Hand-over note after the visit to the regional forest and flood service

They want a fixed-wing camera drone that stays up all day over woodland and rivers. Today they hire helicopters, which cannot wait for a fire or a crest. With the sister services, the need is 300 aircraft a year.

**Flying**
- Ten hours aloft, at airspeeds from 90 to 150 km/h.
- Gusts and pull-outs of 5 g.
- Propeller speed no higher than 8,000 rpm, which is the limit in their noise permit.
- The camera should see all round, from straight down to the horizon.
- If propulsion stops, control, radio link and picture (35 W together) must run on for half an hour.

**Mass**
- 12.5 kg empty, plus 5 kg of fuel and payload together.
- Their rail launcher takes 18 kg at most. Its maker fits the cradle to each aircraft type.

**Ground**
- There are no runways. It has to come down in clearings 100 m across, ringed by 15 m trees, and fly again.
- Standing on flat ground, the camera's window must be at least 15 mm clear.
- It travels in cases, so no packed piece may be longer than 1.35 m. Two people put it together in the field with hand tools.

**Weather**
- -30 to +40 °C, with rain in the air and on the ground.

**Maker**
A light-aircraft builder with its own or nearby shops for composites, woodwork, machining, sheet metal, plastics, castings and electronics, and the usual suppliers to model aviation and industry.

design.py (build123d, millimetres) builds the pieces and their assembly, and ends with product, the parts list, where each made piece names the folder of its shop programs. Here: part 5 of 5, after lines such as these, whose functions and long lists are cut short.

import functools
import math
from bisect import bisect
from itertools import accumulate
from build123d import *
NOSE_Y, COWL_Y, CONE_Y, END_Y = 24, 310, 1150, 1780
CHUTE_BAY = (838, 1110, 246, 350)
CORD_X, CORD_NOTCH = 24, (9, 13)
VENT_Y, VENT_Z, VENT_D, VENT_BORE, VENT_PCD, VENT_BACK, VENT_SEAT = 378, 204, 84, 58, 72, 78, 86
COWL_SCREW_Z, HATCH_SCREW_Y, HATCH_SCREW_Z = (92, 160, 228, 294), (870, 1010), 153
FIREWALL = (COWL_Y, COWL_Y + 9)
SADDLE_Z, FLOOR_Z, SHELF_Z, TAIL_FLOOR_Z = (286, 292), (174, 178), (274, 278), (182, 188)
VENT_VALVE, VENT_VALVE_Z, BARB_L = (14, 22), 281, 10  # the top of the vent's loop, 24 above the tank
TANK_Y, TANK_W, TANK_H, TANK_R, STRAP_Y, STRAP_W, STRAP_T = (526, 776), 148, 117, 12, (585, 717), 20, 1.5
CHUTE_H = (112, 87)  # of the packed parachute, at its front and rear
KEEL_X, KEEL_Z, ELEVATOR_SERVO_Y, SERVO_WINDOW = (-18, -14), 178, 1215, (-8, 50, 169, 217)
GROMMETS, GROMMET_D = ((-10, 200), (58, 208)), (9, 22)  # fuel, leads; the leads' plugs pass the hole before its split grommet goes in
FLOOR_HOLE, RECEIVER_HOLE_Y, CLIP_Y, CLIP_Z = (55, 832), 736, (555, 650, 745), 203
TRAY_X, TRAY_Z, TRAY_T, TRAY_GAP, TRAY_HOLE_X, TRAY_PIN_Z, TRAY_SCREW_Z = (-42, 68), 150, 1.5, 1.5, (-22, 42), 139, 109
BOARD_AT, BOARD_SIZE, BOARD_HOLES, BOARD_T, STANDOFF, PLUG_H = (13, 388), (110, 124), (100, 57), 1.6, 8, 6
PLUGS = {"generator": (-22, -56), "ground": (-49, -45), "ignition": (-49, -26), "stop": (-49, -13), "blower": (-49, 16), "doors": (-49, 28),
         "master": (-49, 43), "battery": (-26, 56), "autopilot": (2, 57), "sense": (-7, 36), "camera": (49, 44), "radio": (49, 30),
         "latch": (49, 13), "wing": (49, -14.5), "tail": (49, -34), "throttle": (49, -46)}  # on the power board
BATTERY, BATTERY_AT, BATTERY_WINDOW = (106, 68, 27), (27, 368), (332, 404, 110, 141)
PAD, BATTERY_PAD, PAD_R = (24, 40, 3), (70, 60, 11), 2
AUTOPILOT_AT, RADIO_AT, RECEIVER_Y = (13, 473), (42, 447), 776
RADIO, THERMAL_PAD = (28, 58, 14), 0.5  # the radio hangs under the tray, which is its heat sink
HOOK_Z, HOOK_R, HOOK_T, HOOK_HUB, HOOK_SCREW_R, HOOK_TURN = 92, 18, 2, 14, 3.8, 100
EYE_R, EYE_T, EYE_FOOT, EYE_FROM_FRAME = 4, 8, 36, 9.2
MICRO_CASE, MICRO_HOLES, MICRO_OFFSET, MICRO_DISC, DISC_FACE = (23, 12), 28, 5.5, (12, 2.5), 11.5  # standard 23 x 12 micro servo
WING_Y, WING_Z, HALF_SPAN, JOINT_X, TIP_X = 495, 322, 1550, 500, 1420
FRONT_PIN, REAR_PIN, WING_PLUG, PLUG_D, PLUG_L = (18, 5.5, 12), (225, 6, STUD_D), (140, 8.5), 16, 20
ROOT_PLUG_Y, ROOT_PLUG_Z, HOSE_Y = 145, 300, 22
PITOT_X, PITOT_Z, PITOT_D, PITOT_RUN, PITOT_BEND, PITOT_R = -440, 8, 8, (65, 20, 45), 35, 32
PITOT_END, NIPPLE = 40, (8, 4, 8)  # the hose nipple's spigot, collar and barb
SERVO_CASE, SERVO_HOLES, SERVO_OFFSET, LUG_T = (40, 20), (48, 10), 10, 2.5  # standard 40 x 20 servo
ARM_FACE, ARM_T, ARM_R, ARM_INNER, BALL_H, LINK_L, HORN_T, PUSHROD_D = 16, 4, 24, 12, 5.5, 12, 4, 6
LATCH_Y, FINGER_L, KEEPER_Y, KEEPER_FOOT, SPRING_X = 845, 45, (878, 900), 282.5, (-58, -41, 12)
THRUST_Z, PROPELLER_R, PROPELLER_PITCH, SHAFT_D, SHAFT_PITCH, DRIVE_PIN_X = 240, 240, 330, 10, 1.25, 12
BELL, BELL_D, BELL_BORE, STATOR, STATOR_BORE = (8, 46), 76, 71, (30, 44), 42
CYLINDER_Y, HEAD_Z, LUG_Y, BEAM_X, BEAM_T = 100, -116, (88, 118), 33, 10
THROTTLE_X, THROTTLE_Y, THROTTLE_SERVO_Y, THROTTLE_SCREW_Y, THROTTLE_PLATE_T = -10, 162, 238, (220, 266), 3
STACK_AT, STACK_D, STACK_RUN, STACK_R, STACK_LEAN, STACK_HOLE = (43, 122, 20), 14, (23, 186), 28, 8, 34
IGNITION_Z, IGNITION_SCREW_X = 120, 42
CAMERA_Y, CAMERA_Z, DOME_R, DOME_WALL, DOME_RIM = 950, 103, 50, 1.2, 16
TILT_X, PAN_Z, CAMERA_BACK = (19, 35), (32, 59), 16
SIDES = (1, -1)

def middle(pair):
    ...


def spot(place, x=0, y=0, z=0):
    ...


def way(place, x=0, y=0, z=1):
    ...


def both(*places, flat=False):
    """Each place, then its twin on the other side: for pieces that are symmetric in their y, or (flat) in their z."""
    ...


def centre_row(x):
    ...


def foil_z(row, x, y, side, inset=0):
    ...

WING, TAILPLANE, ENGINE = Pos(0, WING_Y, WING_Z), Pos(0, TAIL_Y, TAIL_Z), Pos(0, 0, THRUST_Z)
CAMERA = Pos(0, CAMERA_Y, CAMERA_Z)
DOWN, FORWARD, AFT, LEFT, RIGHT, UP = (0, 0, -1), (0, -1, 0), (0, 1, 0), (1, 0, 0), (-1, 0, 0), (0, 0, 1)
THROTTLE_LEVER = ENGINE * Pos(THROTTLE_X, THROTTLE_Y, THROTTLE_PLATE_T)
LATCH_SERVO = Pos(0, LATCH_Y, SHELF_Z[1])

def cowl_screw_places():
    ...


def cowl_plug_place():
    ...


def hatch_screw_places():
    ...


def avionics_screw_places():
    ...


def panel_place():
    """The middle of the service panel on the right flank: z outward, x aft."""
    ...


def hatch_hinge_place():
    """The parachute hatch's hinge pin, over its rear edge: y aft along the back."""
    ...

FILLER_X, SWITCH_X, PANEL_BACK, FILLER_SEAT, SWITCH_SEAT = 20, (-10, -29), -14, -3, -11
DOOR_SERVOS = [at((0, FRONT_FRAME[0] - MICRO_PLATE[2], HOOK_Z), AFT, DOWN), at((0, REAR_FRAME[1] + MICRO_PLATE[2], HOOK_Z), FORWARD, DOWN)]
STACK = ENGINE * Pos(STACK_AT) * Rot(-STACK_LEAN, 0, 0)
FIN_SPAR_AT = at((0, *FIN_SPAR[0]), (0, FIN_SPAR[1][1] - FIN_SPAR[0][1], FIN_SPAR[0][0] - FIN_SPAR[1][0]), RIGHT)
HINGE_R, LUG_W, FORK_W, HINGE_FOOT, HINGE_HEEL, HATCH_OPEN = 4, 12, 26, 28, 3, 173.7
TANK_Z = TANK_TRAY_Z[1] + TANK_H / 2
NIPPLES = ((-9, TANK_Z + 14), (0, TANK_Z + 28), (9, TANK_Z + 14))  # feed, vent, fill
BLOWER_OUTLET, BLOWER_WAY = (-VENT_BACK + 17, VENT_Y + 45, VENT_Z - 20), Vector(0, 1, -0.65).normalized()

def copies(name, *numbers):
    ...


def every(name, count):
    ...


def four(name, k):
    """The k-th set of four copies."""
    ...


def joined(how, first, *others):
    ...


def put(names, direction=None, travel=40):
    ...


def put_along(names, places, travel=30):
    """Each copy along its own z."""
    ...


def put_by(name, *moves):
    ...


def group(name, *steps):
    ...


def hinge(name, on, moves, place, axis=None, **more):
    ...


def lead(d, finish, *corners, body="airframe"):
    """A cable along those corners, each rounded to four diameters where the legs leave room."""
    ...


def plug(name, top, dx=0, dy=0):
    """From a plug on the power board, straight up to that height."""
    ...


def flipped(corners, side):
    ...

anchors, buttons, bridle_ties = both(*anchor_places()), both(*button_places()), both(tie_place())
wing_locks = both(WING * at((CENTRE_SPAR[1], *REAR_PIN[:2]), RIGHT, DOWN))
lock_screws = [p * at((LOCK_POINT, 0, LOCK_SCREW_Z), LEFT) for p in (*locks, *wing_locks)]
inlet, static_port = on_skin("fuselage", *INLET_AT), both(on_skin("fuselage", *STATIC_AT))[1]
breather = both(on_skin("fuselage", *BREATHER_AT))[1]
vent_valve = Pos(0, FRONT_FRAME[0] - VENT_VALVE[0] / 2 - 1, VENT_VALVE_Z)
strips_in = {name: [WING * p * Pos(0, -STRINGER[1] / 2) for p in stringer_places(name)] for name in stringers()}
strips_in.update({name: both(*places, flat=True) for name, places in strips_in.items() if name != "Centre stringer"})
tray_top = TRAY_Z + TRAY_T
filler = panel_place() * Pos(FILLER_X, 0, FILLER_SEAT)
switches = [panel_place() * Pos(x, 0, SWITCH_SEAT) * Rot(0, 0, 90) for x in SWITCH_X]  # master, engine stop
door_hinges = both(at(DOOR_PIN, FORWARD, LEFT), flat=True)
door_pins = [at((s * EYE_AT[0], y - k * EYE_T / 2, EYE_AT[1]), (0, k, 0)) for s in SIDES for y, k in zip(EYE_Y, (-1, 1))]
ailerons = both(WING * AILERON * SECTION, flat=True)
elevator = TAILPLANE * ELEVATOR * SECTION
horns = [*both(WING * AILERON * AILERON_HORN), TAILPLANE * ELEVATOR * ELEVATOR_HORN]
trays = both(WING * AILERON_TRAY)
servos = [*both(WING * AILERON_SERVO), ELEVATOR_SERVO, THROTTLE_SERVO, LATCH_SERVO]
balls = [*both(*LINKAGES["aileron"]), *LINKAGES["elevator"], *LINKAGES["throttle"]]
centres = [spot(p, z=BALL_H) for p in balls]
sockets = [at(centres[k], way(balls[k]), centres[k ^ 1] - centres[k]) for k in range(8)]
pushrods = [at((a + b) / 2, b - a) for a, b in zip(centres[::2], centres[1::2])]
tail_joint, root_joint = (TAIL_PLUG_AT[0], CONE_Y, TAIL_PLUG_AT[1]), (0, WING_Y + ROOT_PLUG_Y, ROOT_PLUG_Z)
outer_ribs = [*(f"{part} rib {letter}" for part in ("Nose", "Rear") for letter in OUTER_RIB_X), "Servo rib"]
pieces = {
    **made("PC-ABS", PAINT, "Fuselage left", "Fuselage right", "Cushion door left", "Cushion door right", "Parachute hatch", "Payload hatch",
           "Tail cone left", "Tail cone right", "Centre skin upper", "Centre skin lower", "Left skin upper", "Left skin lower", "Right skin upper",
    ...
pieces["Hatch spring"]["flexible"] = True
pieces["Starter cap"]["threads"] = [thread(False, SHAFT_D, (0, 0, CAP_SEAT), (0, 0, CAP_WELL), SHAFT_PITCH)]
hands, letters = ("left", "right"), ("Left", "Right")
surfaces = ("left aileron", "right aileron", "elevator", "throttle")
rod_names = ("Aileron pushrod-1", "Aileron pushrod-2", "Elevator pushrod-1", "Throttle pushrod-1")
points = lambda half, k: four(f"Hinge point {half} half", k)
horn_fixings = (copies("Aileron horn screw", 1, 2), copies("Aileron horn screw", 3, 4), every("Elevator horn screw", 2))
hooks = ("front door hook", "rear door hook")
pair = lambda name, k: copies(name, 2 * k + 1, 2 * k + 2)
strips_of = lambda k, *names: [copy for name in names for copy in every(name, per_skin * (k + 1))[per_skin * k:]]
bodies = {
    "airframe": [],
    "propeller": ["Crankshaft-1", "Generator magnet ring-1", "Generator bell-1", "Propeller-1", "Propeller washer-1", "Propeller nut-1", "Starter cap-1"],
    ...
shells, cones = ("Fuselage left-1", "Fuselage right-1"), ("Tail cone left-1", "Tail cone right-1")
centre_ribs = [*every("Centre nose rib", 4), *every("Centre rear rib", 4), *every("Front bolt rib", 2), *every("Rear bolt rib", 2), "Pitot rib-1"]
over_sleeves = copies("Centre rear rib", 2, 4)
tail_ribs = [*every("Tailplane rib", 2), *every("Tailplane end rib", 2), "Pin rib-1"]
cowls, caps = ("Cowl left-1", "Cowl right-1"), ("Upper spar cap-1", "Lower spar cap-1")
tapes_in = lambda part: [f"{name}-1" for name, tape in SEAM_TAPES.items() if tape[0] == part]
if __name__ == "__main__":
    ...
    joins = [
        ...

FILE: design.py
        *joined("glue", "Firewall-1", "Cowl ring-1", "Grommet-1", "Split grommet-1", *every("Tray pin", 2)), *joined("press", "Firewall-1", *every("T-nut M5", 4)),
        *joined("glue", "Front frame-1", "Saddle plate-1", *every("Longeron", 2)), *joined("press", "Front frame-1", *every("T-nut M4", 2)),
        *joined("glue", "Rear frame-1", "Saddle plate-1", *every("Longeron", 2), "Parachute floor-1", "Latch shelf-1", "Skid knee-1"),
        *joined("glue", "Joint frame-1", "Parachute floor-1", "Socket-3", *every("Lock block", 3)),
        *(j for k, shell in enumerate(shells) for j in joined("glue", f"Bay rail-{k + 1}", shell, "Rear frame-1", "Joint frame-1")),
        *joined("glue", "Fuselage left-1", *every("Cable clip", 3)),
        *joined("glue", "Saddle plate-1", *every("Saddle rail", 2), "Root socket-1", "Foam pad-3", "Pitot union-1"), *joined("press", "Saddle plate-1", *copies("T-nut M5", 5, 6, 7, 8)),
        *(j for k in (1, 2) for j in joined("glue", f"Saddle rail-{k}", f"Seating tape-{k}", "Front frame-1", "Rear frame-1")),
        *joined("press", "Root socket-1", "Root plug-1"),  # they latch, and part by hand once the wing is lifted
        *joined("glue", "Foam pad-3", "Satellite receiver-1"), *joined("glue", "Fuselage right-1", "Vent grille-1", "Panel frame-1"),
        *(j for k, hand in enumerate(hands) for j in (*joined("glue", shells[k], f"Hatch flange {hand}-1", f"Door hinge fixed leaf-{k + 1}"),
                                                      *joined("glue", f"Cushion door {hand}-1", f"Door hinge moving leaf-{k + 1}", *pair("Door eye", k)))),
        *joined("press", "Avionics tray-1", *every("Standoff", 6)),
        *joined("glue", "Avionics tray-1", *every("Foam pad", 2), "Thermal pad-1", "Battery pad-1", "Battery holder-1", *every("Tray bush", 2)),
        *joined("glue", "Autopilot-1", *every("Foam pad", 2)), *joined("glue", "Radio-1", "Thermal pad-1"),
        *joined("tie", "Battery strap-1", "Battery-1"), *joined("glue", "Battery strap-1", "Avionics tray-1"),
        *(j for strap in every("Tank strap", 2) for j in joined("tie", strap, "Fuel tank-1") + joined("glue", strap, "Tank tray-1")),
        *joined("glue", "Tank tray-1", "Landing cushion-1"),
        *joined("glue", "Tank tray-1", *every("Tank chock", 4), *every("Tray bearer", 3)), *joined("rests", "Parachute-1", "Parachute tub-1"),
        *joined("glue", "Parachute floor-1", "Parachute tub-1"), *joined("press", "Parachute floor-1", *every("Damper nut", 4)),
        *joined("glue", "Keel-1", *copies("Nut plate", 1, 2)), *joined("glue", "Latch shelf-1", *copies("Nut plate", 3, 4)),
        *joined("glue", "Stator carrier-1", "Generator stator-1"), *joined("glue", "Generator bell-1", "Generator magnet ring-1"),  # retaining compound for 230 C
        *joined("clamp", "Muffler-1", "Exhaust stack-1"),
        *joined("press", "Exhaust stack-1", "Exhaust sleeve-1"),  # the braid is drawn tight and wire-locked at both ends
        *joined("glue", "Parachute hatch-1", "Hatch keeper-1", "Hinge lug-1"), *joined("glue", "Hinge fork-1", "Hinge pin-1"),
        *joined("glue", "Payload hatch-1", "Camera dome-1"),
        *joined("glue", "Centre skin lower-1", "Centre skin upper-1"),
        *(j for skin in ("upper", "lower") for j in joined("glue", f"Centre skin {skin}-1", "Centre spar-1", *centre_ribs, *copies("Joint doubler", 1, 3),
                                                                   f"{skin.title()} spar cap-1", "Centre nose tape-1")),
        *(j for k in (0, 1) for j in joined("glue", over_sleeves[k], f"Joiner sleeve-{2 * k + 1}", *caps)),
        *joined("glue", "Centre spar-1", *(rib for rib in centre_ribs if rib not in over_sleeves), *caps, *copies("Joint doubler", 1, 3), *copies("Joiner sleeve", 1, 3),
                *every("Centre binding", 8), *every("Retainer bush", 2)),
        *(j for k, strip in enumerate(every("Centre stringer", 12))
          for j in joined("glue", strip, f"Centre skin {('upper', 'lower')[k // 6]}-1", *every("Centre rear rib", 4), *every("Rear bolt rib", 2))),
        *joined("glue", "Trailing web-1", "Centre skin upper-1", "Centre skin lower-1", *every("Centre rear rib", 4)),
        *joined("glue", "Pitot rib-1", "Pitot tube-1", "Pitot nipple-1"), *joined("glue", "Pitot tube-1", "Pitot nipple-1"),
        *(j for k in (1, 2, 3, 4) for j in joined("glue", f"Joint doubler-{k}", f"Joint rib-{k}", f"Joiner sleeve-{k}")),
        *(j for cone in cones for j in joined("glue", cone, "Cone frame-1", "Keel frame-1", "Tail frame-1", "Tail arch-1", "End frame-1", "Fin spar-1")),
        *joined("glue", "Keel-1", "Cone frame-1", "Keel frame-1"), *joined("glue", "Cone frame-1", "Plug-3"),
        *(j for hand, cone in zip(hands, cones) for j in joined("glue", f"Floor cleat {hand}-1", cone, "Tail floor-1")),
        *joined("glue", "Tail floor-1", "Tail frame-1", "Tail arch-1", "Tailplane seat-1"),
        *joined("press", "Cone frame-1", *copies("T-nut M5", 9, 10, 11)), *joined("press", "Tail floor-1", *copies("T-nut M4", 3, 4)),
        *joined("glue", "Fin spar-1", "Aerial-1"), *joined("glue", "End frame-1", "Tail light-1"), *joined("glue", *every("Tailplane skin", 2)),
        *(j for skin in every("Tailplane skin", 2) for j in joined("glue", skin, "Tailplane spar-1", "Tailplane doubler-1", "Elevator spar-1", *tail_ribs)),
        *joined("glue", "Tailplane spar-1", "Tailplane doubler-1", *tail_ribs), *joined("glue", "Pin rib-1", "Tailplane pin-1"),
        *joined("glue", "Elevator spar-1", *points("fixed", 2)), *joined("glue", "Elevator-1", "Horn-3", *points("moving", 2)),
    ]
    for k, name in enumerate(letters):
        n, own_ribs = k + 1, [f"{rib}-{k + 1}" for rib in outer_ribs]
        for skin in ("upper", "lower"):
            joins += joined("glue", f"{name} skin {skin}-1", f"{name} spar-1", f"Aileron spar-{n}", f"Joint doubler-{2 * n}", f"{name} nose tape-1", *own_ribs)
        rear_a, rear_b, rear_c, rear_d, servo_rib = own_ribs[4:]
        for strip, skin, crossed in (("Outer stringer", "upper", own_ribs[4:]), ("Root stringer", "lower", (rear_a, servo_rib)), ("Tip stringer", "lower", (rear_b, rear_c, rear_d))):
            joins += [j for copy in strips_of(k, strip) for j in joined("glue", copy, f"{name} skin {skin}-1", *crossed)]
        joins += joined("glue", f"{name} skin lower-1", f"{name} skin upper-1", f"Servo frame-{n}")
        joins += joined("press", f"Servo frame-{n}", *four("T-nut M3", k))
        joins += joined("glue", f"{name} spar-1", f"Joiner sleeve-{2 * n}", f"Outer binding-{n}", f"Joint doubler-{2 * n}", *own_ribs)
        joins += joined("glue", f"Joiner sleeve-{2 * n}", f"Joiner blade-{n}", f"Outer binding-{n}")
        joins += joined("glue", f"Joiner sleeve-{2 * n - 1}", *four("Centre binding", k))
        joins += joined("glue", f"Joint doubler-{2 * n}", f"Front pin-{n}", f"Rear pin-{n}", f"Plug-{n}")
        joins += joined("glue", f"Joint doubler-{2 * n - 1}", f"Socket-{n}", f"Lock block-{n + 3}")
        joins += joined("glue", f"Aileron spar-{n}", *points("fixed", k)) + joined("glue", f"Aileron-{n}", f"Horn-{n}", *points("moving", k))

    pivots = [*ailerons, elevator, THROTTLE_LEVER]
    travels = [[-20, 20]] * 3 + [[-40, 40]]

    joints = [
        hinge("propeller", "airframe", "propeller", ENGINE, FORWARD),
        *(hinge(name, "airframe", name, pivots[k], range=travels[k]) for k, name in enumerate(surfaces)),
        *(hinge(f"{name} servo", "airframe", f"{name} servo", servos[k]) for k, name in enumerate(surfaces)),
        *(hinge(f"{name} rod", f"{name} servo", f"{name} rod", sockets[2 * k]) for k, name in enumerate(surfaces)),  # ball links that move in one plane
        hinge("parachute latch", "airframe", "latch", LATCH_SERVO, DOWN, range=[0, 80]),
        hinge("parachute hatch", "airframe", "hatch", hatch_hinge_place(), RIGHT, range=[0, HATCH_OPEN], after={"parachute latch": 80},
              holds_by=["Latch finger-1", "Hatch keeper-1"]),
        *(hinge(name, "airframe", name, place, range=[0, HOOK_TURN]) for name, place in zip(hooks, DOOR_SERVOS)),
        *(hinge(f"{hand} door", "airframe", f"{hand} door", door_hinges[k], range=[0, 90], after={name: HOOK_TURN for name in hooks},
                holds_by=["Door hook-1", pair("Door pin", k)[0]]) for k, hand in enumerate(hands)),
        hinge("camera pan", "airframe", "camera arm", CAMERA),
        hinge("camera tilt", "camera arm", "camera", CAMERA, RIGHT, range=[0, 90]),
    ]
    drives = [
        {"joint": "propeller", "by": ["Engine-1", "Crankshaft-1"], "rated": 3, "peak": 3.3, "speed": 48000},
        *({"joint": name, "by": [f"Servo-{k + 1}", f"Servo arm-{k + 1}"], "rated": 1, "peak": 1.6, "speed": 300} for k, name in enumerate(surfaces)),
        {"joint": "parachute latch", "by": ["Servo-5", "Servo arm-5"], "rated": 1.2, "peak": 2, "speed": 350},
        *({"joint": name, "by": [f"Door servo-{k + 1}", f"Door servo disc-{k + 1}"], "rated": 0.25, "peak": 0.4, "speed": 400} for k, name in enumerate(hooks)),
        {"joint": "camera pan", "by": ["Pan stator-1", "Pan rotor-1"], "rated": 0.08, "peak": 0.15, "speed": 60},
        {"joint": "camera tilt", "by": ["Tilt stator-1", "Tilt rotor-1"], "rated": 0.03, "peak": 0.06, "speed": 60},
    ]

    def post_steps(post, toward, *fixings):
        """Each post goes onto its frame, and its washers and screws come from the other side."""
        return [step for n in (1, 2) for step in (put(f"{post}-{n}", toward), *(put(f"{name}-{n}", tuple(-Vector(toward))) for name in fixings))]

    def hook_steps(k):
        inward, outward = way(DOOR_SERVOS[k]), way(DOOR_SERVOS[k], z=-1)
        return [put(f"Door servo plate-{k + 1}", outward), put([f"Door servo-{k + 1}", f"Door servo disc-{k + 1}"], outward), put(pair("Door servo screw", k), outward),
                put(f"Door hook-{k + 1}", inward), put(pair("Hook screw", k), inward)]

    def stringer_steps(names):
        """Each goes square into its notches."""
        return [put(name, way(strips_in[name.split("-")[0]][int(name.split("-")[1]) - 1], 0, 1, 0), 15) for name in names]

    def servo_steps(k, direction, lug_fixings, *nuts):
        return [put([f"Servo-{k + 1}", f"Servo arm-{k + 1}"], direction, 50), *(put(n, way(servos[k], z=-1), 30) for n in nuts), put(lug_fixings, way(servos[k]), 15)]

    def rod_group(k):  # the balls are screwed into arm and horn first, and the sockets snap on
        ends = [put([f"Link socket-{n + 1}", f"Link ball-{n + 1}"], way(sockets[n], -1, 0, 0), 20) for n in (2 * k, 2 * k + 1)]
        return group(f"{surfaces[k]} pushrod", put(rod_names[k]), *ends)

    def surface_group(k, strip):
        return group(surfaces[k], put(strip), *(put(pair, way(pivots[k], -1, 0, 0), 25) for pair in zip(points("fixed", k), points("moving", k))),
                     put(f"Horn-{k + 1}", way(horns[k])), put(horn_fixings[k], way(horns[k]), 20))

    def panel_group(k):
        n, name, inward, below = k + 1, letters[k], (RIGHT, LEFT)[k], way(trays[k], 0, 0, -1)
        own_ribs = [f"{rib}-{n}" for rib in outer_ribs]
        return group(f"{hands[k]} panel", put(f"{name} skin lower-1"), put([f"{name} nose tape-1", f"Servo frame-{n}"], UP, 60), put(four("T-nut M3", k), way(trays[k])),
                     group(f"{hands[k]} panel frame", put(f"{name} spar-1"), put(f"Joiner sleeve-{2 * n}", AFT), {"put": [f"Outer binding-{n}"], "in_place": "wound"},
                           put(own_ribs[:4], FORWARD), put(own_ribs[4:], AFT), *stringer_steps(strips_of(k, "Outer stringer", "Root stringer", "Tip stringer")),
                           put(f"Joint doubler-{2 * n}", inward)),
                     put(f"@{hands[k]} panel frame", UP, 60), put(f"Aileron spar-{n}", UP, 60),
                     put(f"Joint rib-{2 * n}", inward), put(f"Joiner blade-{n}", inward, 170),
                     put([f"Front pin-{n}", f"Plug-{n}"], inward), put(f"Rear pin-{n}", (LEFT, RIGHT)[k]), put(f"{name} skin upper-1", UP, 60),
                     surface_group(k, f"Aileron-{n}"), put(f"@{surfaces[k]}", way(pivots[k], 1, 0, 0), 90),
                     group(f"{hands[k]} servo tray", put(f"Servo tray-{n}"), *servo_steps(k, way(trays[k]), four("Servo screw", k))), put(f"@{hands[k]} servo tray", below),
                     put(four("Servo tray screw", k), below), rod_group(k),
                     put_by(f"@{surfaces[k]} pushrod", way(servos[k]) * 6, (0, 0, -50)))

    hooks_open = {name: list(way(place, z=EYE_T + 6)) for hook, place in zip(hooks, DOOR_SERVOS) for name in bodies[hook]}  # they stand turned open
    order = [
        put("Fuselage right-1"), put("Static port-1", way(static_port)), put("Breather-1", way(breather)),
        put(["Vent grille-1", "Panel frame-1", "Hatch flange right-1"], LEFT, 110), put("Cushion blower-1", LEFT, 100), put(every("Vent screw", 3), RIGHT),
        group("firewall", put("Firewall-1"), put("Cowl ring-1", FORWARD), put([*every("T-nut M5", 4), "Grommet-1", "Split grommet-1", *every("Tray pin", 2)], AFT),
              *post_steps("Firewall post", AFT, "Backing plate", "Firewall anchor screw", "Heel washer", "Heel screw")),
        put("@firewall", LEFT, 200),
        group("saddle", put("Saddle plate-1"), put(copies("T-nut M5", 5, 6, 7, 8), DOWN), put([*every("Saddle rail", 2), "Root socket-1", "Foam pad-3", "Pitot union-1"], UP),
              put(["Satellite receiver-1", *every("Seating tape", 2)], UP)),
        group("latch shelf", put("Latch shelf-1"), *servo_steps(4, UP, four("Servo bolt", 1), copies("Nut plate", 3, 4)), put(["Latch finger-1", "Hatch spring-1"], UP),
              put([*every("Finger screw", 2), *every("Spring screw", 2)], UP), put(every("Spring nut", 2), DOWN)),
        group("skeleton", put("Rear frame-1"), put([*every("Bridle post", 2), "Skid knee-1"], AFT), put("Anchor plate-1", FORWARD),
              put(every("Bridle post screw", 4), FORWARD), *put_along(every("Bridle tie", 2), bridle_ties), *hook_steps(1),
              put("@saddle", FORWARD), put(every("Longeron", 2), FORWARD), put(every("Tank nut plate", 4), UP),
              group("front frame", put("Front frame-1"), put([*every("T-nut M4", 2), "Vent valve-1"], FORWARD),
                    *post_steps("Anchor post", FORWARD, "Anchor washer", "Frame anchor screw"), *hook_steps(0)),
              put("@front frame", FORWARD),
              put("Parachute floor-1", AFT), put(every("Damper nut", 4), UP), put(every("Camera damper", 4), DOWN, 110), put("@latch shelf", AFT),
              put(every("Bay rail", 2), AFT), put("Parachute tub-1", UP, 130),
              group("joint frame", put("Joint frame-1"), put("Socket-3", AFT)), put("@joint frame", AFT)),
        put("@skeleton", LEFT, 200), put(tapes_in("fuselage"), LEFT),
        group("left half", put("Fuselage left-1"), put(["Hatch flange left-1", *every("Cable clip", 3)], RIGHT, 110),
              group("ledge", put("Hatch ledge-1"), *put_along(every("Rivet nut", 6), avionics_screw_places())), put("@ledge", RIGHT, 110),
              put("Power inlet-1", way(inlet)), put("Inlet nut-1", way(inlet, z=-1))),
        put("@left half", LEFT, 110), put("Belly skid-1", DOWN),
        *put_along(every("Anchor button", 6), buttons), *put_along(every("Button screw", 6), buttons, 40),
        group("avionics", put("Avionics tray-1"), put(every("Standoff", 6), DOWN), put(["Battery pad-1", "Thermal pad-1"], DOWN),
              put(["Battery holder-1", "Radio-1"], DOWN, 60), put(every("Tray bush", 2), FORWARD),
              put(["Power board-1", *every("Foam pad", 2)], UP), put([*every("Board screw", 6), "Autopilot-1"], UP)),
        put_by("@avionics", (0, 12, 0), (0, 0, 10), (0, 228, 0), (0, 0, -160)), put(every("Avionics tray screw, thread lock", 2), AFT, 20),
        put("Battery-1", RIGHT, 200), {"put": ["Battery strap-1"], "in_place": "tied"},
        group("service panel", put("Service panel-1"), put("Fuel filler-1", way(panel_place())), put(every("Switch", 2), way(panel_place(), z=-1)),
              put("Filler nut-1", way(filler, z=-1)), put(every("Switch nut", 2), way(panel_place()))),
        put("@service panel", RIGHT, 60), put(every("Panel screw", 2), way(panel_place())),
        group("tank", put("Tank tray-1"), put(every("Tank chock", 4), UP), put(every("Tray bearer", 3), DOWN), put("Fuel tank-1", UP),
              {"put": every("Tank strap", 2), "in_place": "tied"}, put("Landing cushion-1", DOWN)),
        put("@tank", DOWN, 220), put(every("Tank tray washer", 4), DOWN, 100), put(every("Tank tray screw", 4), DOWN, 100),
        # The hoses and the board's plugs go on through the avionics hatch
        put("Avionics hatch-1", LEFT), *put_along(every("Avionics hatch screw", 6), avionics_screw_places()),
        put("Ignition box-1", FORWARD), put(every("Ignition screw", 2), FORWARD),
        group("power unit", put("Back plate-1"), put(every("Engine beam", 2), FORWARD), put(every("Beam screw", 4), AFT),
              put(["Engine-1", "Crankshaft-1", "Throttle lever-1"], FORWARD, 220), put(every("Engine screw", 4), UP), put("Throttle plate-1", UP),
              put(["Servo-4", "Servo arm-4"], UP, 50), put([*every("Throttle plate screw", 4), *every("Throttle servo screw", 4)], UP),
              rod_group(3), put("@throttle pushrod", UP),
              put("Muffler-1", LEFT), put(every("Muffler screw", 3), LEFT, 50), put("Stator carrier-1", FORWARD, 110), put(every("Carrier screw", 4), FORWARD, 110),
              put("Generator stator-1", FORWARD, 100), group("rotor", put("Generator bell-1"), put("Generator magnet ring-1", AFT)), put("@rotor", FORWARD, 100),
              put(four("Mount bush", 0), AFT), put(four("Mount bush", 1), FORWARD, 15), put(every("Mount post", 4), AFT)),
        put("@power unit", FORWARD), put(every("Mount washer", 4), FORWARD, 15), put(every("Mount bolt", 4), FORWARD, 45),
        group("cowl", put("Cowl right-1"), put("Cowl plug-1", way(cowl_plug_place())), put(tapes_in("cowl"), LEFT),
              group("left cowl", put("Cowl left-1"), put("Heat liner-1", RIGHT, 100)), put("@left cowl", LEFT)),
        put("@cowl", FORWARD, 360),
        *put_along(every("Cowl screw", 2 * len(COWL_SCREW_Z)), both(*cowl_screw_places())),
        group("stack", put("Exhaust stack-1"), put("Exhaust sleeve-1", way(STACK), 190)), put("@stack", LEFT, 60), put("Stack clamp screw-1", UP, 50),
        put("Propeller-1", FORWARD, 60), put("Propeller washer-1", FORWARD), put("Propeller nut-1", FORWARD), put("Starter cap-1", FORWARD),
        group("tail", put("Tail cone right-1"),
              group("keel", put("Keel-1"), *servo_steps(2, LEFT, four("Servo bolt", 0), copies("Nut plate", 1, 2)),
                    put("Cone frame-1", FORWARD), put(copies("T-nut M5", 9, 10, 11), AFT, 15),
                    put([*every("Pull stud", 3), "Plug-3"], FORWARD), put("Keel frame-1", AFT)),
              put("@keel", LEFT, 130), group("tail floor", put("Tail floor-1"), put([*copies("T-nut M4", 3, 4), "Tail arch-1", "Floor cleat left-1", "Floor cleat right-1"], UP),
                                             put("Tail frame-1", FORWARD)),
              put("@tail floor", LEFT, 90), group("fin spar", put("Fin spar-1"), put("Aerial-1", way(FIN_SPAR_AT))), put("@fin spar", LEFT),
              put(["End frame-1", *tapes_in("cone")], LEFT), put("Tail cone left-1", LEFT, 80), put("Tail light-1", AFT), put("Tailplane seat-1", DOWN),
              group("tailplane", put("Tailplane skin-2"), put(["Tailplane spar-1", "Elevator spar-1"], UP), put("Tailplane doubler-1", UP),
                    put(tail_ribs, UP), put("Tailplane pin-1", UP), put("Tailplane skin-1", UP), surface_group(2, "Elevator-1"), put("@elevator", AFT, 80)),
              put("@tailplane", DOWN, 60), put("Spreader plate-1", DOWN), put(every("Tailplane screw", 2), DOWN),
              rod_group(2), put_by("@elevator pushrod", (ARM_T + 0.1, 0, 0), way(pushrods[2]) * -620)),
        put("@tail", AFT),
        # The lock blocks go on to the studs through the parachute bay and the payload bay, and are bonded where the studs hold them
        *(put_by(name, (0, -42, 0), (0, 0, 120)) for name in copies("Lock block", 1, 2)), put_by("Lock block-3", (0, -125, 0), (0, 0, -110)),
        *put_along(every("Lock screw", 3), lock_screws),
        group("camera mount", put("Gimbal plate-1"), put(["Pan stator-1", "Pan rotor-1"], DOWN), put(copies("Gimbal screw", 1, 2), UP),
              put("Camera arm-1", DOWN), put(copies("Gimbal screw", 3, 4), DOWN, 60),
              group("camera head", put("Camera cradle-1"), put(["Tilt stator-1", "Tilt rotor-1"], LEFT), put(copies("Gimbal screw", 7, 8), RIGHT),
                    put("Camera-1", DOWN), put(copies("Gimbal screw", 9, 10), UP)),
              put("@camera head", RIGHT, 90), put(copies("Gimbal screw", 5, 6), LEFT)),
        put("@camera mount", DOWN, 110), put(copies("Gimbal screw", 11, 12, 13, 14), DOWN, 100),
        group("payload hatch", put("Payload hatch-1"), put("Camera dome-1", UP, 130)), put("@payload hatch", DOWN, 110),
        *put_along(every("Hatch screw", 4), both(*hatch_screw_places())),
        put("Parachute-1", UP, 160),
        group("parachute hatch", put("Parachute hatch-1"), put("Hatch keeper-1", DOWN, 80), put("Hinge lug-1", UP)),
        {**put("@parachute hatch", UP, 100), "aside": {name: [0, -22, 0] for name in bodies["latch"]}},  # the latch stands turned open
        put("Hinge fork-1", way(hatch_hinge_place())), put("Hinge pin-1", LEFT),
        *(step for k, hand in enumerate(hands) for step in (group(f"{hand} door", put(f"Cushion door {hand}-1"), put(pair("Door eye", k), UP),
                                                                  *put_along(pair("Door pin", k), door_pins[2 * k:])),
                                                            {**put(f"@{hand} door", (0.6 * SIDES[k], 0, -0.8), 110), "aside": hooks_open},
                                                            put([f"Door hinge {leaf} leaf-{k + 1}" for leaf in ("fixed", "moving")], (LEFT, RIGHT)[k]))),
        put("Root plug-1", UP),
        group("centre section", put("Centre skin lower-1"), put("Centre nose tape-1", UP, 60),
              group("centre frame", put("Centre spar-1"), put(copies("Joiner sleeve", 1, 3), AFT), {"put": every("Centre binding", 8), "in_place": "wound"},
                    put(every("Retainer bush", 2), DOWN), put(caps, AFT), put([rib for rib in centre_ribs if "rear" in rib.lower()], AFT),
                    put([rib for rib in centre_ribs if "rear" not in rib.lower()], FORWARD), *stringer_steps(every("Centre stringer", 12)),
                    put("Trailing web-1", AFT),
                    put("Joint doubler-1", LEFT), put("Joint doubler-3", RIGHT),
                    *put_along(copies("Lock block", 4, 5), wing_locks)),  # each is bonded on a setting pin through the doubler's hole
              put("@centre frame", UP, 60), put("Pitot nipple-1", FORWARD, 60),
              put("Joint rib-1", LEFT), put("Joint rib-3", RIGHT), put("Socket-1", LEFT), put("Socket-2", RIGHT),
              put("Centre skin upper-1", UP, 60), put("Pitot tube-1", FORWARD, 50)),
        put("@centre section", UP, 60), put(every("Wing washer", 4), UP), put(every("Wing bolt", 4), UP, 80),
        panel_group(0), put("@left panel", LEFT, 160), panel_group(1), put("@right panel", RIGHT, 160), put([*every("Retaining screw", 2), *copies("Lock screw", 4, 5)], DOWN),
    ]

    WIRE, PLUS, COAX, HOSE, CORD = "black rubber", "red rubber", "grey rubber", "#d9c44a plastic", "#c0282e fabric"
    (fuel_x, fuel_z), (lead_x, lead_z) = GROMMETS
    through_firewall = lambda dx, dz, front: ((lead_x + dx, 334, lead_z + dz), (lead_x + dx, front, lead_z + dz))
    past_tank = lambda z: ((62, 502, z), (82, 537, z), (82, 763, z), (60, 794, z))
    under_floor = lambda z, dx, dy: ((FLOOR_HOLE[0] + dx, FLOOR_HOLE[1] + dy, z), (FLOOR_HOLE[0] + dx, FLOOR_HOLE[1] + dy, 164))
    autopilot = lambda x, y, top: ((x, y, top), (x, y, tray_top + PAD[2] + 16))
    radio = lambda y, top, out=0: ((TRAY_X[1] + 5 + out, y, top), (TRAY_X[1] + 5 + out, y, TRAY_Z - 7), (RADIO_AT[0] + RADIO[0] / 2, y, TRAY_Z - 7))
    past_tray = lambda name, top, z, dy, out=4: (*plug(name, top, dy=dy), *((TRAY_X[0] - out, BOARD_AT[1] + PLUGS[name][1] + dy, h) for h in (top, z)))
    tail_pin = lambda dx, dz, *dys: [(tail_joint[0] + dx, CONE_Y + dy, tail_joint[2] + dz) for dy in dys]
    wing_y, wing_z, nipple_y = WING_Y + WING_PLUG[0], WING_Z + WING_PLUG[1], TANK_Y[0] - 19
    nipple = lambda k, y: ((NIPPLES[k][0], nipple_y, NIPPLES[k][1]), (NIPPLES[k][0], y, NIPPLES[k][1]))
    servo_end = lambda k: [spot(servos[k], x, 0, -22) for x in (25, SERVO_CASE[0] / 2 - SERVO_OFFSET)]
    door_servo_end = lambda k: [spot(DOOR_SERVOS[k], -MICRO_OFFSET - MICRO_CASE[0] / 2 - x, 0, -16) for x in (16, 0)]
    battery_end = lambda out: (BATTERY_AT[0] - BATTERY[0] / 2 - out, BATTERY_AT[1] + 26, TRAY_Z - BATTERY_PAD[2] - BATTERY[2] + 6)
    back = lambda y: WING_Z + foil_z(centre_row, 0, y, 1) + 2.9
    into_bay = lambda x: ((x, CHUTE_BAY[0] - 14, 328), (x, CHUTE_BAY[0] + 3, 322), (x, CHUTE_BAY[0] + 11, 305), (x, 925, 300), (x, 950, FLOOR_Z[1] + CHUTE_H[0] - 7))

    # Rails
    #   Bus, 12.6 to 28 V, fed through diodes by the generator (three phases, 5 A, a fuse in each), by the power inlet (19 to 24 V, fused)
    #     and by the battery (13.2 V, 15 A fuse, and a transistor that the master switch turns on with 1 mA)
    #   Charger, 14.3 V, 1 A: from the bus to the battery, whenever generator or inlet lifts the bus over 17.6 V
    #   Four converters of 5 A, each behind a fuse of its own; a standard servo takes 2.5 A at its peak:
    #     6 V: both ailerons (5 A, on plugs for 7 A and more)
    #     6 V: elevator with tail light (3 A fuse), throttle (3 A fuse)
    #     6 V: parachute latch (3 A fuse); both door servos (1.6 A, 2 A fuse); and through a 1.5 A fuse, the engine stop switch and a transistor
    #       that the autopilot holds on, the ignition (0.6 A)
    #     10 V, which holds on a tired battery: radio (0.8 A, 2 A fuse), camera with its two motors (0.6 A, 1.5 A fuse), and the autopilot's second feed
    #   Battery, behind the master transistor: autopilot (0.3 A, 1 A fuse; diodes join its two feeds, so it outlives a fault on either);
    #     cushion blower, once the engine has stopped (2.2 A, 4 A fuse, through a transistor)
    # The door hooks have a channel of their own. They open a second before the blower starts, and stay open until the crew has
    #   folded the cushion, holds the doors up and shuts them from the ground station
    # The autopilot reads the battery's and the bus's volts, the engine's speed from a generator phase, and the head's thermistor
    # Each servo has its driver and potentiometer inside; its three cores carry 6 V and the autopilot's pulse, fanned out by the power board
    # Each camera motor has its driver and encoder inside; the camera lead reaches them through the pan motor's slip ring
    # The Hall pickup goes to the ignition box; the satellite receiver, the radio's data lead and the pitot and static hoses go to the autopilot
    # The leads and the hose to the service panel, the battery's lead, and the leads to the wing root and each servo, have a hand's length of slack
    # Each hose end has a spring clip, and each cord of the bridle (3 mm aramid, 5 kN) a sewn loop round its button
    cables = [
        # Generator, ignition supply, plug lead, Hall pickup, throttle servo, head thermistor
        lead(4, WIRE, *plug("generator", 188), (30, 352, lead_z + 2.8), (lead_x, 360, lead_z + 2.8), *through_firewall(0, 2.8, 262), (52, 222, 262), (-4, 180, 284),
             (0, 57, 281), (0, 50, THRUST_Z + 27), (0, STATOR[1], THRUST_Z + 27)),
        lead(3, WIRE, *plug("ignition", 180), (36, 356, 192), *through_firewall(-2.7, -2.4, 275), (56, 258, 135), (25, 258, IGNITION_Z), (25, FIREWALL[0] - 26, IGNITION_Z)),
        lead(5, COAX, (-25, FIREWALL[0] - 26, IGNITION_Z), (-25, 255, IGNITION_Z), (-47, 200, THRUST_Z + HEAD_Z), (-47, CYLINDER_Y + 7, THRUST_Z + HEAD_Z)),
        lead(3, WIRE, (-10, FIREWALL[0] - 26, 130), (-10, 262, 130), (-48, 200, 150), (-48, 71, 212), (-24, 71, 230)),
        lead(3, WIRE, *plug("throttle", 184), (lead_x + 2.7, 356, lead_z - 2.4), *through_firewall(2.7, -2.4, 250), (THROTTLE_X + 10, 250, 220)),
        lead(2, COAX, *autopilot(30, 456, 226)[::-1], (44, 385, 226), (lead_x + 3.8, 360, lead_z + 1.2), *through_firewall(3.8, 1.2, 270), (66, 245, 130), (12, 215, 112),
             (12, CYLINDER_Y + 30, 118)),
        # Battery, power inlet, master switch, engine stop switch, blower, door servos
        lead(4, WIRE, *plug("battery", 192), (-46, 442, 192), (-47, 440, 150), (-38, 430, 117), battery_end(16), battery_end(0)),
        lead(3, WIRE, *plug("ground", 186), (20, 385, 186), (76, 398, 180), (72, 410, 140), spot(inlet, z=-28), spot(inlet, z=-14)),
        *(lead(2, PLUS, *past_tray(name, 176, 143, 1.3 * s), spot(switch, 4 * s, 0, -33), spot(switch, 4 * s, 0, -18.1))
          for name, switch in zip(("master", "stop"), switches) for s in SIDES),
        lead(3, WIRE, *plug("blower", 196), (-30, 385, 196), (29 - VENT_BACK, 385, 196)),
        lead(3, WIRE, *past_tray("doors", 173, 143, -1.5, 7), (-20, 440, 140), *door_servo_end(0)),
        lead(3, WIRE, *plug("doors", 186, dy=1.5), (40, 440, 208), *past_tank(208), (48, 808, 208), *under_floor(208, -5, -3.5), (25, 826, 140), *door_servo_end(1)),
        # Autopilot, its sense lead, radio, their data lead, satellite receiver
        lead(4, COAX, *plug("autopilot", 187), *autopilot(16, 466, 187)),
        lead(3, COAX, *plug("sense", 180), *autopilot(38, 463, 180)),
        lead(3, WIRE, *plug("radio", 180), *radio(428, 180)),
        lead(3, COAX, *autopilot(46, 468, 182)[::-1], *radio(456, 182)),
        lead(3, WIRE, (0, RECEIVER_Y - 18, 300), (0, RECEIVER_HOLE_Y, 300), (0, RECEIVER_HOLE_Y, 278), (-55, 715, 278), (-55, 520, 278), (-50, 502, 240),
             *autopilot(-14, 478, 205)),
        # Wing: to the root, on to each joint, and to each aileron's servo
        lead(4, WIRE, *plug("wing", 228), (50, 502, 240), (55, 520, 278), (55, root_joint[1], 280), (PLUG_D / 2, root_joint[1], ROOT_PLUG_Z - PLUG_L + 3)),
        *(lead(3, WIRE, *flipped(((3, root_joint[1] - 3, ROOT_PLUG_Z + PLUG_L), (3, wing_y, wing_z), (JOINT_X - PLUG_L, wing_y, wing_z)), s)) for s in SIDES),
        *(lead(3, WIRE, *flipped(((JOINT_X + PLUG_L, wing_y, wing_z), (580, wing_y, wing_z), (680, wing_y - 15, wing_z), (860, wing_y - 18, wing_z - 4)), s),
               *servo_end(k)) for k, s in enumerate(SIDES)),
        # Latch servo, camera and its motors
        lead(3, WIRE, *plug("latch", 212), *past_tank(212), (58, 822, 216), (42, LATCH_Y, 256), (SERVO_CASE[0] / 2 - SERVO_OFFSET, LATCH_Y, 256)),
        lead(3, WIRE, *plug("camera", 204), *past_tank(204), *under_floor(204, -4, 2), (22, 890, 169), (0, CAMERA_Y, 169), spot(CAMERA, z=PAN_Z[1])),
        lead(2, WIRE, *(spot(CAMERA, x, 0, z) for x, z in ((0, PAN_Z[0]), (0, 25.5), (31, 25.5), (31, 16))), body="camera arm"),
        lead(2, WIRE, spot(CAMERA, TILT_X[0]), spot(CAMERA, 14), body="camera"),
        # Tail: lead and aerial's coaxial cable to the joint, then elevator servo, tail light and aerial
        lead(3, WIRE, *plug("tail", 198), (72, 386, 198), (72, 450, 198), *past_tank(198), *under_floor(198, 3, 3), (52, 1060, 164), *tail_pin(2, -2, -50, -PLUG_L)),
        lead(2, COAX, *radio(468, 193)[::-1], *past_tank(193), *under_floor(193, 1, -4), (47, 1060, 167), *tail_pin(-2, 2, -50, -PLUG_L)),
        lead(3, WIRE, *tail_pin(-2, -3, PLUG_L, 38), (-32, 1200, 151), (-32, 1200, KEEL_Z - SERVO_CASE[1] / 2)),
        lead(3, WIRE, *tail_pin(3, 0, PLUG_L, 38), (24, 1258, 176), (14, 1570, 214), (0, 1730, 214), (0, END_Y - 10, 214)),
        lead(2, COAX, *tail_pin(-1, 3, PLUG_L, 38), (20, 1258, 184), (6, 1560, 218), (0, 1610, 221), spot(FIN_SPAR_AT, 0, 36, 28), spot(FIN_SPAR_AT, 0, 36, 3.6)),
        # Fuel feed, tank vent up to its valve and down to the breather, filling hose, pitot and static hoses, the cushion's air duct
        lead(5, HOSE, *nipple(0, 450), (fuel_x, 350, fuel_z), (fuel_x, 280, fuel_z), (THROTTLE_X, 174, 194), (THROTTLE_X, 174, THRUST_Z - 22)),
        lead(5, HOSE, *nipple(1, vent_valve.position.Y), spot(vent_valve, z=-BARB_L)),
        lead(5, HOSE, *(spot(vent_valve, -VENT_VALVE[0] / 2 - BARB_L - x, 0, VENT_VALVE[1] - 6) for x in (0, 14)), (-76, 480, 235), (-82, 476, 140),
             *(spot(breather, z=-4 - BARB_L - z) for z in (20, 0))),
        lead(5, HOSE, *nipple(2, 478), (-47, 456, 196), (-47, 450, 122), *(spot(panel_place(), FILLER_X, 0, FILLER_SEAT - z) for z in (52, 32))),
        lead(4, "clear", *(spot(WING, *p) for p in ((PITOT_X, PITOT_END + sum(NIPPLE[1:]), PITOT_Z), (PITOT_X, 64, 9.5), (-310, 60, 9.5), (-90, 60, 9.5), (-50, 43, 8), (0, HOSE_Y + 4, 10))),
             (0, WING_Y + HOSE_Y, SADDLE_Z[1] + 10)),
        lead(4, "clear", (0, WING_Y + HOSE_Y, SADDLE_Z[1] - 16), (0, WING_Y + HOSE_Y, 256), *autopilot(17, 484, 250)),
        lead(4, "clear", spot(static_port, z=-10), spot(static_port, z=-19), (-78, 462, 200), *autopilot(0, 484, 215)),
        lead(18, WIRE, BLOWER_OUTLET, Vector(BLOWER_OUTLET) + BLOWER_WAY * 115 + Vector(5, 0, 0)),
        # The parachute's bridle, from the front and rear buttons into its bay
        *(lead(3, CORD, *flipped((spot(anchors[0], 5, 0, 6.3), *((CORD_X + 5, WING_Y + y, back(y)) for y in (35, 60, 95, 140, 200, 260)), *into_bay(CORD_X - 1.7)), s))
          for s in SIDES),
        *(lead(3, CORD, *flipped((spot(anchors[1], 0, 5, 6.5), (CORD_X + 9, CHUTE_BAY[0] - 10, 321), *into_bay(CORD_X + 1.7)[1:]), s)) for s in SIDES),
    ]

    product = {
        "name": "Fixed-wing camera drone", "yearly": 300, "balances": True,
        "pieces": pieces, "bodies": bodies, "joins": joins, "joints": joints, "drives": drives,
        "loops": [{"between": [f"{name} rod", name], "at": list(centres[2 * k + 1]), "axis": list(way(balls[2 * k + 1]))} for k, name in enumerate(surfaces)],
        "stops": [{"joint": "parachute hatch", "at": HATCH_OPEN, "between": ["Parachute hatch-1", "Tail cone left-1"]},
                  *({"joint": f"{hand} door", "at": 0, "between": [f"Cushion door {hand}-1", "Front frame-1"]} for hand in hands)],
        "bends": [["Hatch spring-1", "Hatch keeper-1"]],
        "tools": [{"on": "Tank tray-1", "at": [0, middle(TANK_Y), TANK_Z], "payload_kg": 5}],
        "cables": cables, "order": order,
        "show": [{"move": {"propeller": 720, "throttle": 40, "left aileron": 20, "right aileron": -20, "camera tilt": 60}, "seconds": 1.2, "steady": True},
                 {"move": {"propeller": 1800, "left aileron": -20, "right aileron": 20, "elevator": -20, "camera pan": 170}, "seconds": 1.2, "steady": True},
                 {"move": {"propeller": 2880, "left aileron": 0, "right aileron": 0, "elevator": 20, "camera pan": -90, "camera tilt": 90}, "seconds": 1.2, "steady": True},
                 {"move": {"propeller": 3150, "throttle": -40, "elevator": 0, "camera pan": 0, "camera tilt": 0, "parachute latch": 80,
                           **{name: HOOK_TURN for name in hooks}}, "seconds": 1.2},
                 {"move": {"parachute hatch": 170, "left door": 70, "right door": 70}, "seconds": 1.2}],
        "spec": {"grams": 12500, "size": [2 * HALF_SPAN, 1840, None], "volts": 13.2, "watts": 35, "run_hours": 0.5, "celsius": [-30, 40], "rpm": 8000,
                 # Fuel, pitot air and the cushion's air run in the hoses among the cables
                 "flows": [{"of": "exhaust gas", "in": list(spot(ENGINE, 31, CYLINDER_Y, HEAD_Z)), "bore": 8,
                            "out": list(spot(STACK, STACK_RUN[0] + STACK_R, 0, STACK_R + STACK_RUN[1] - 2))}]},
    }
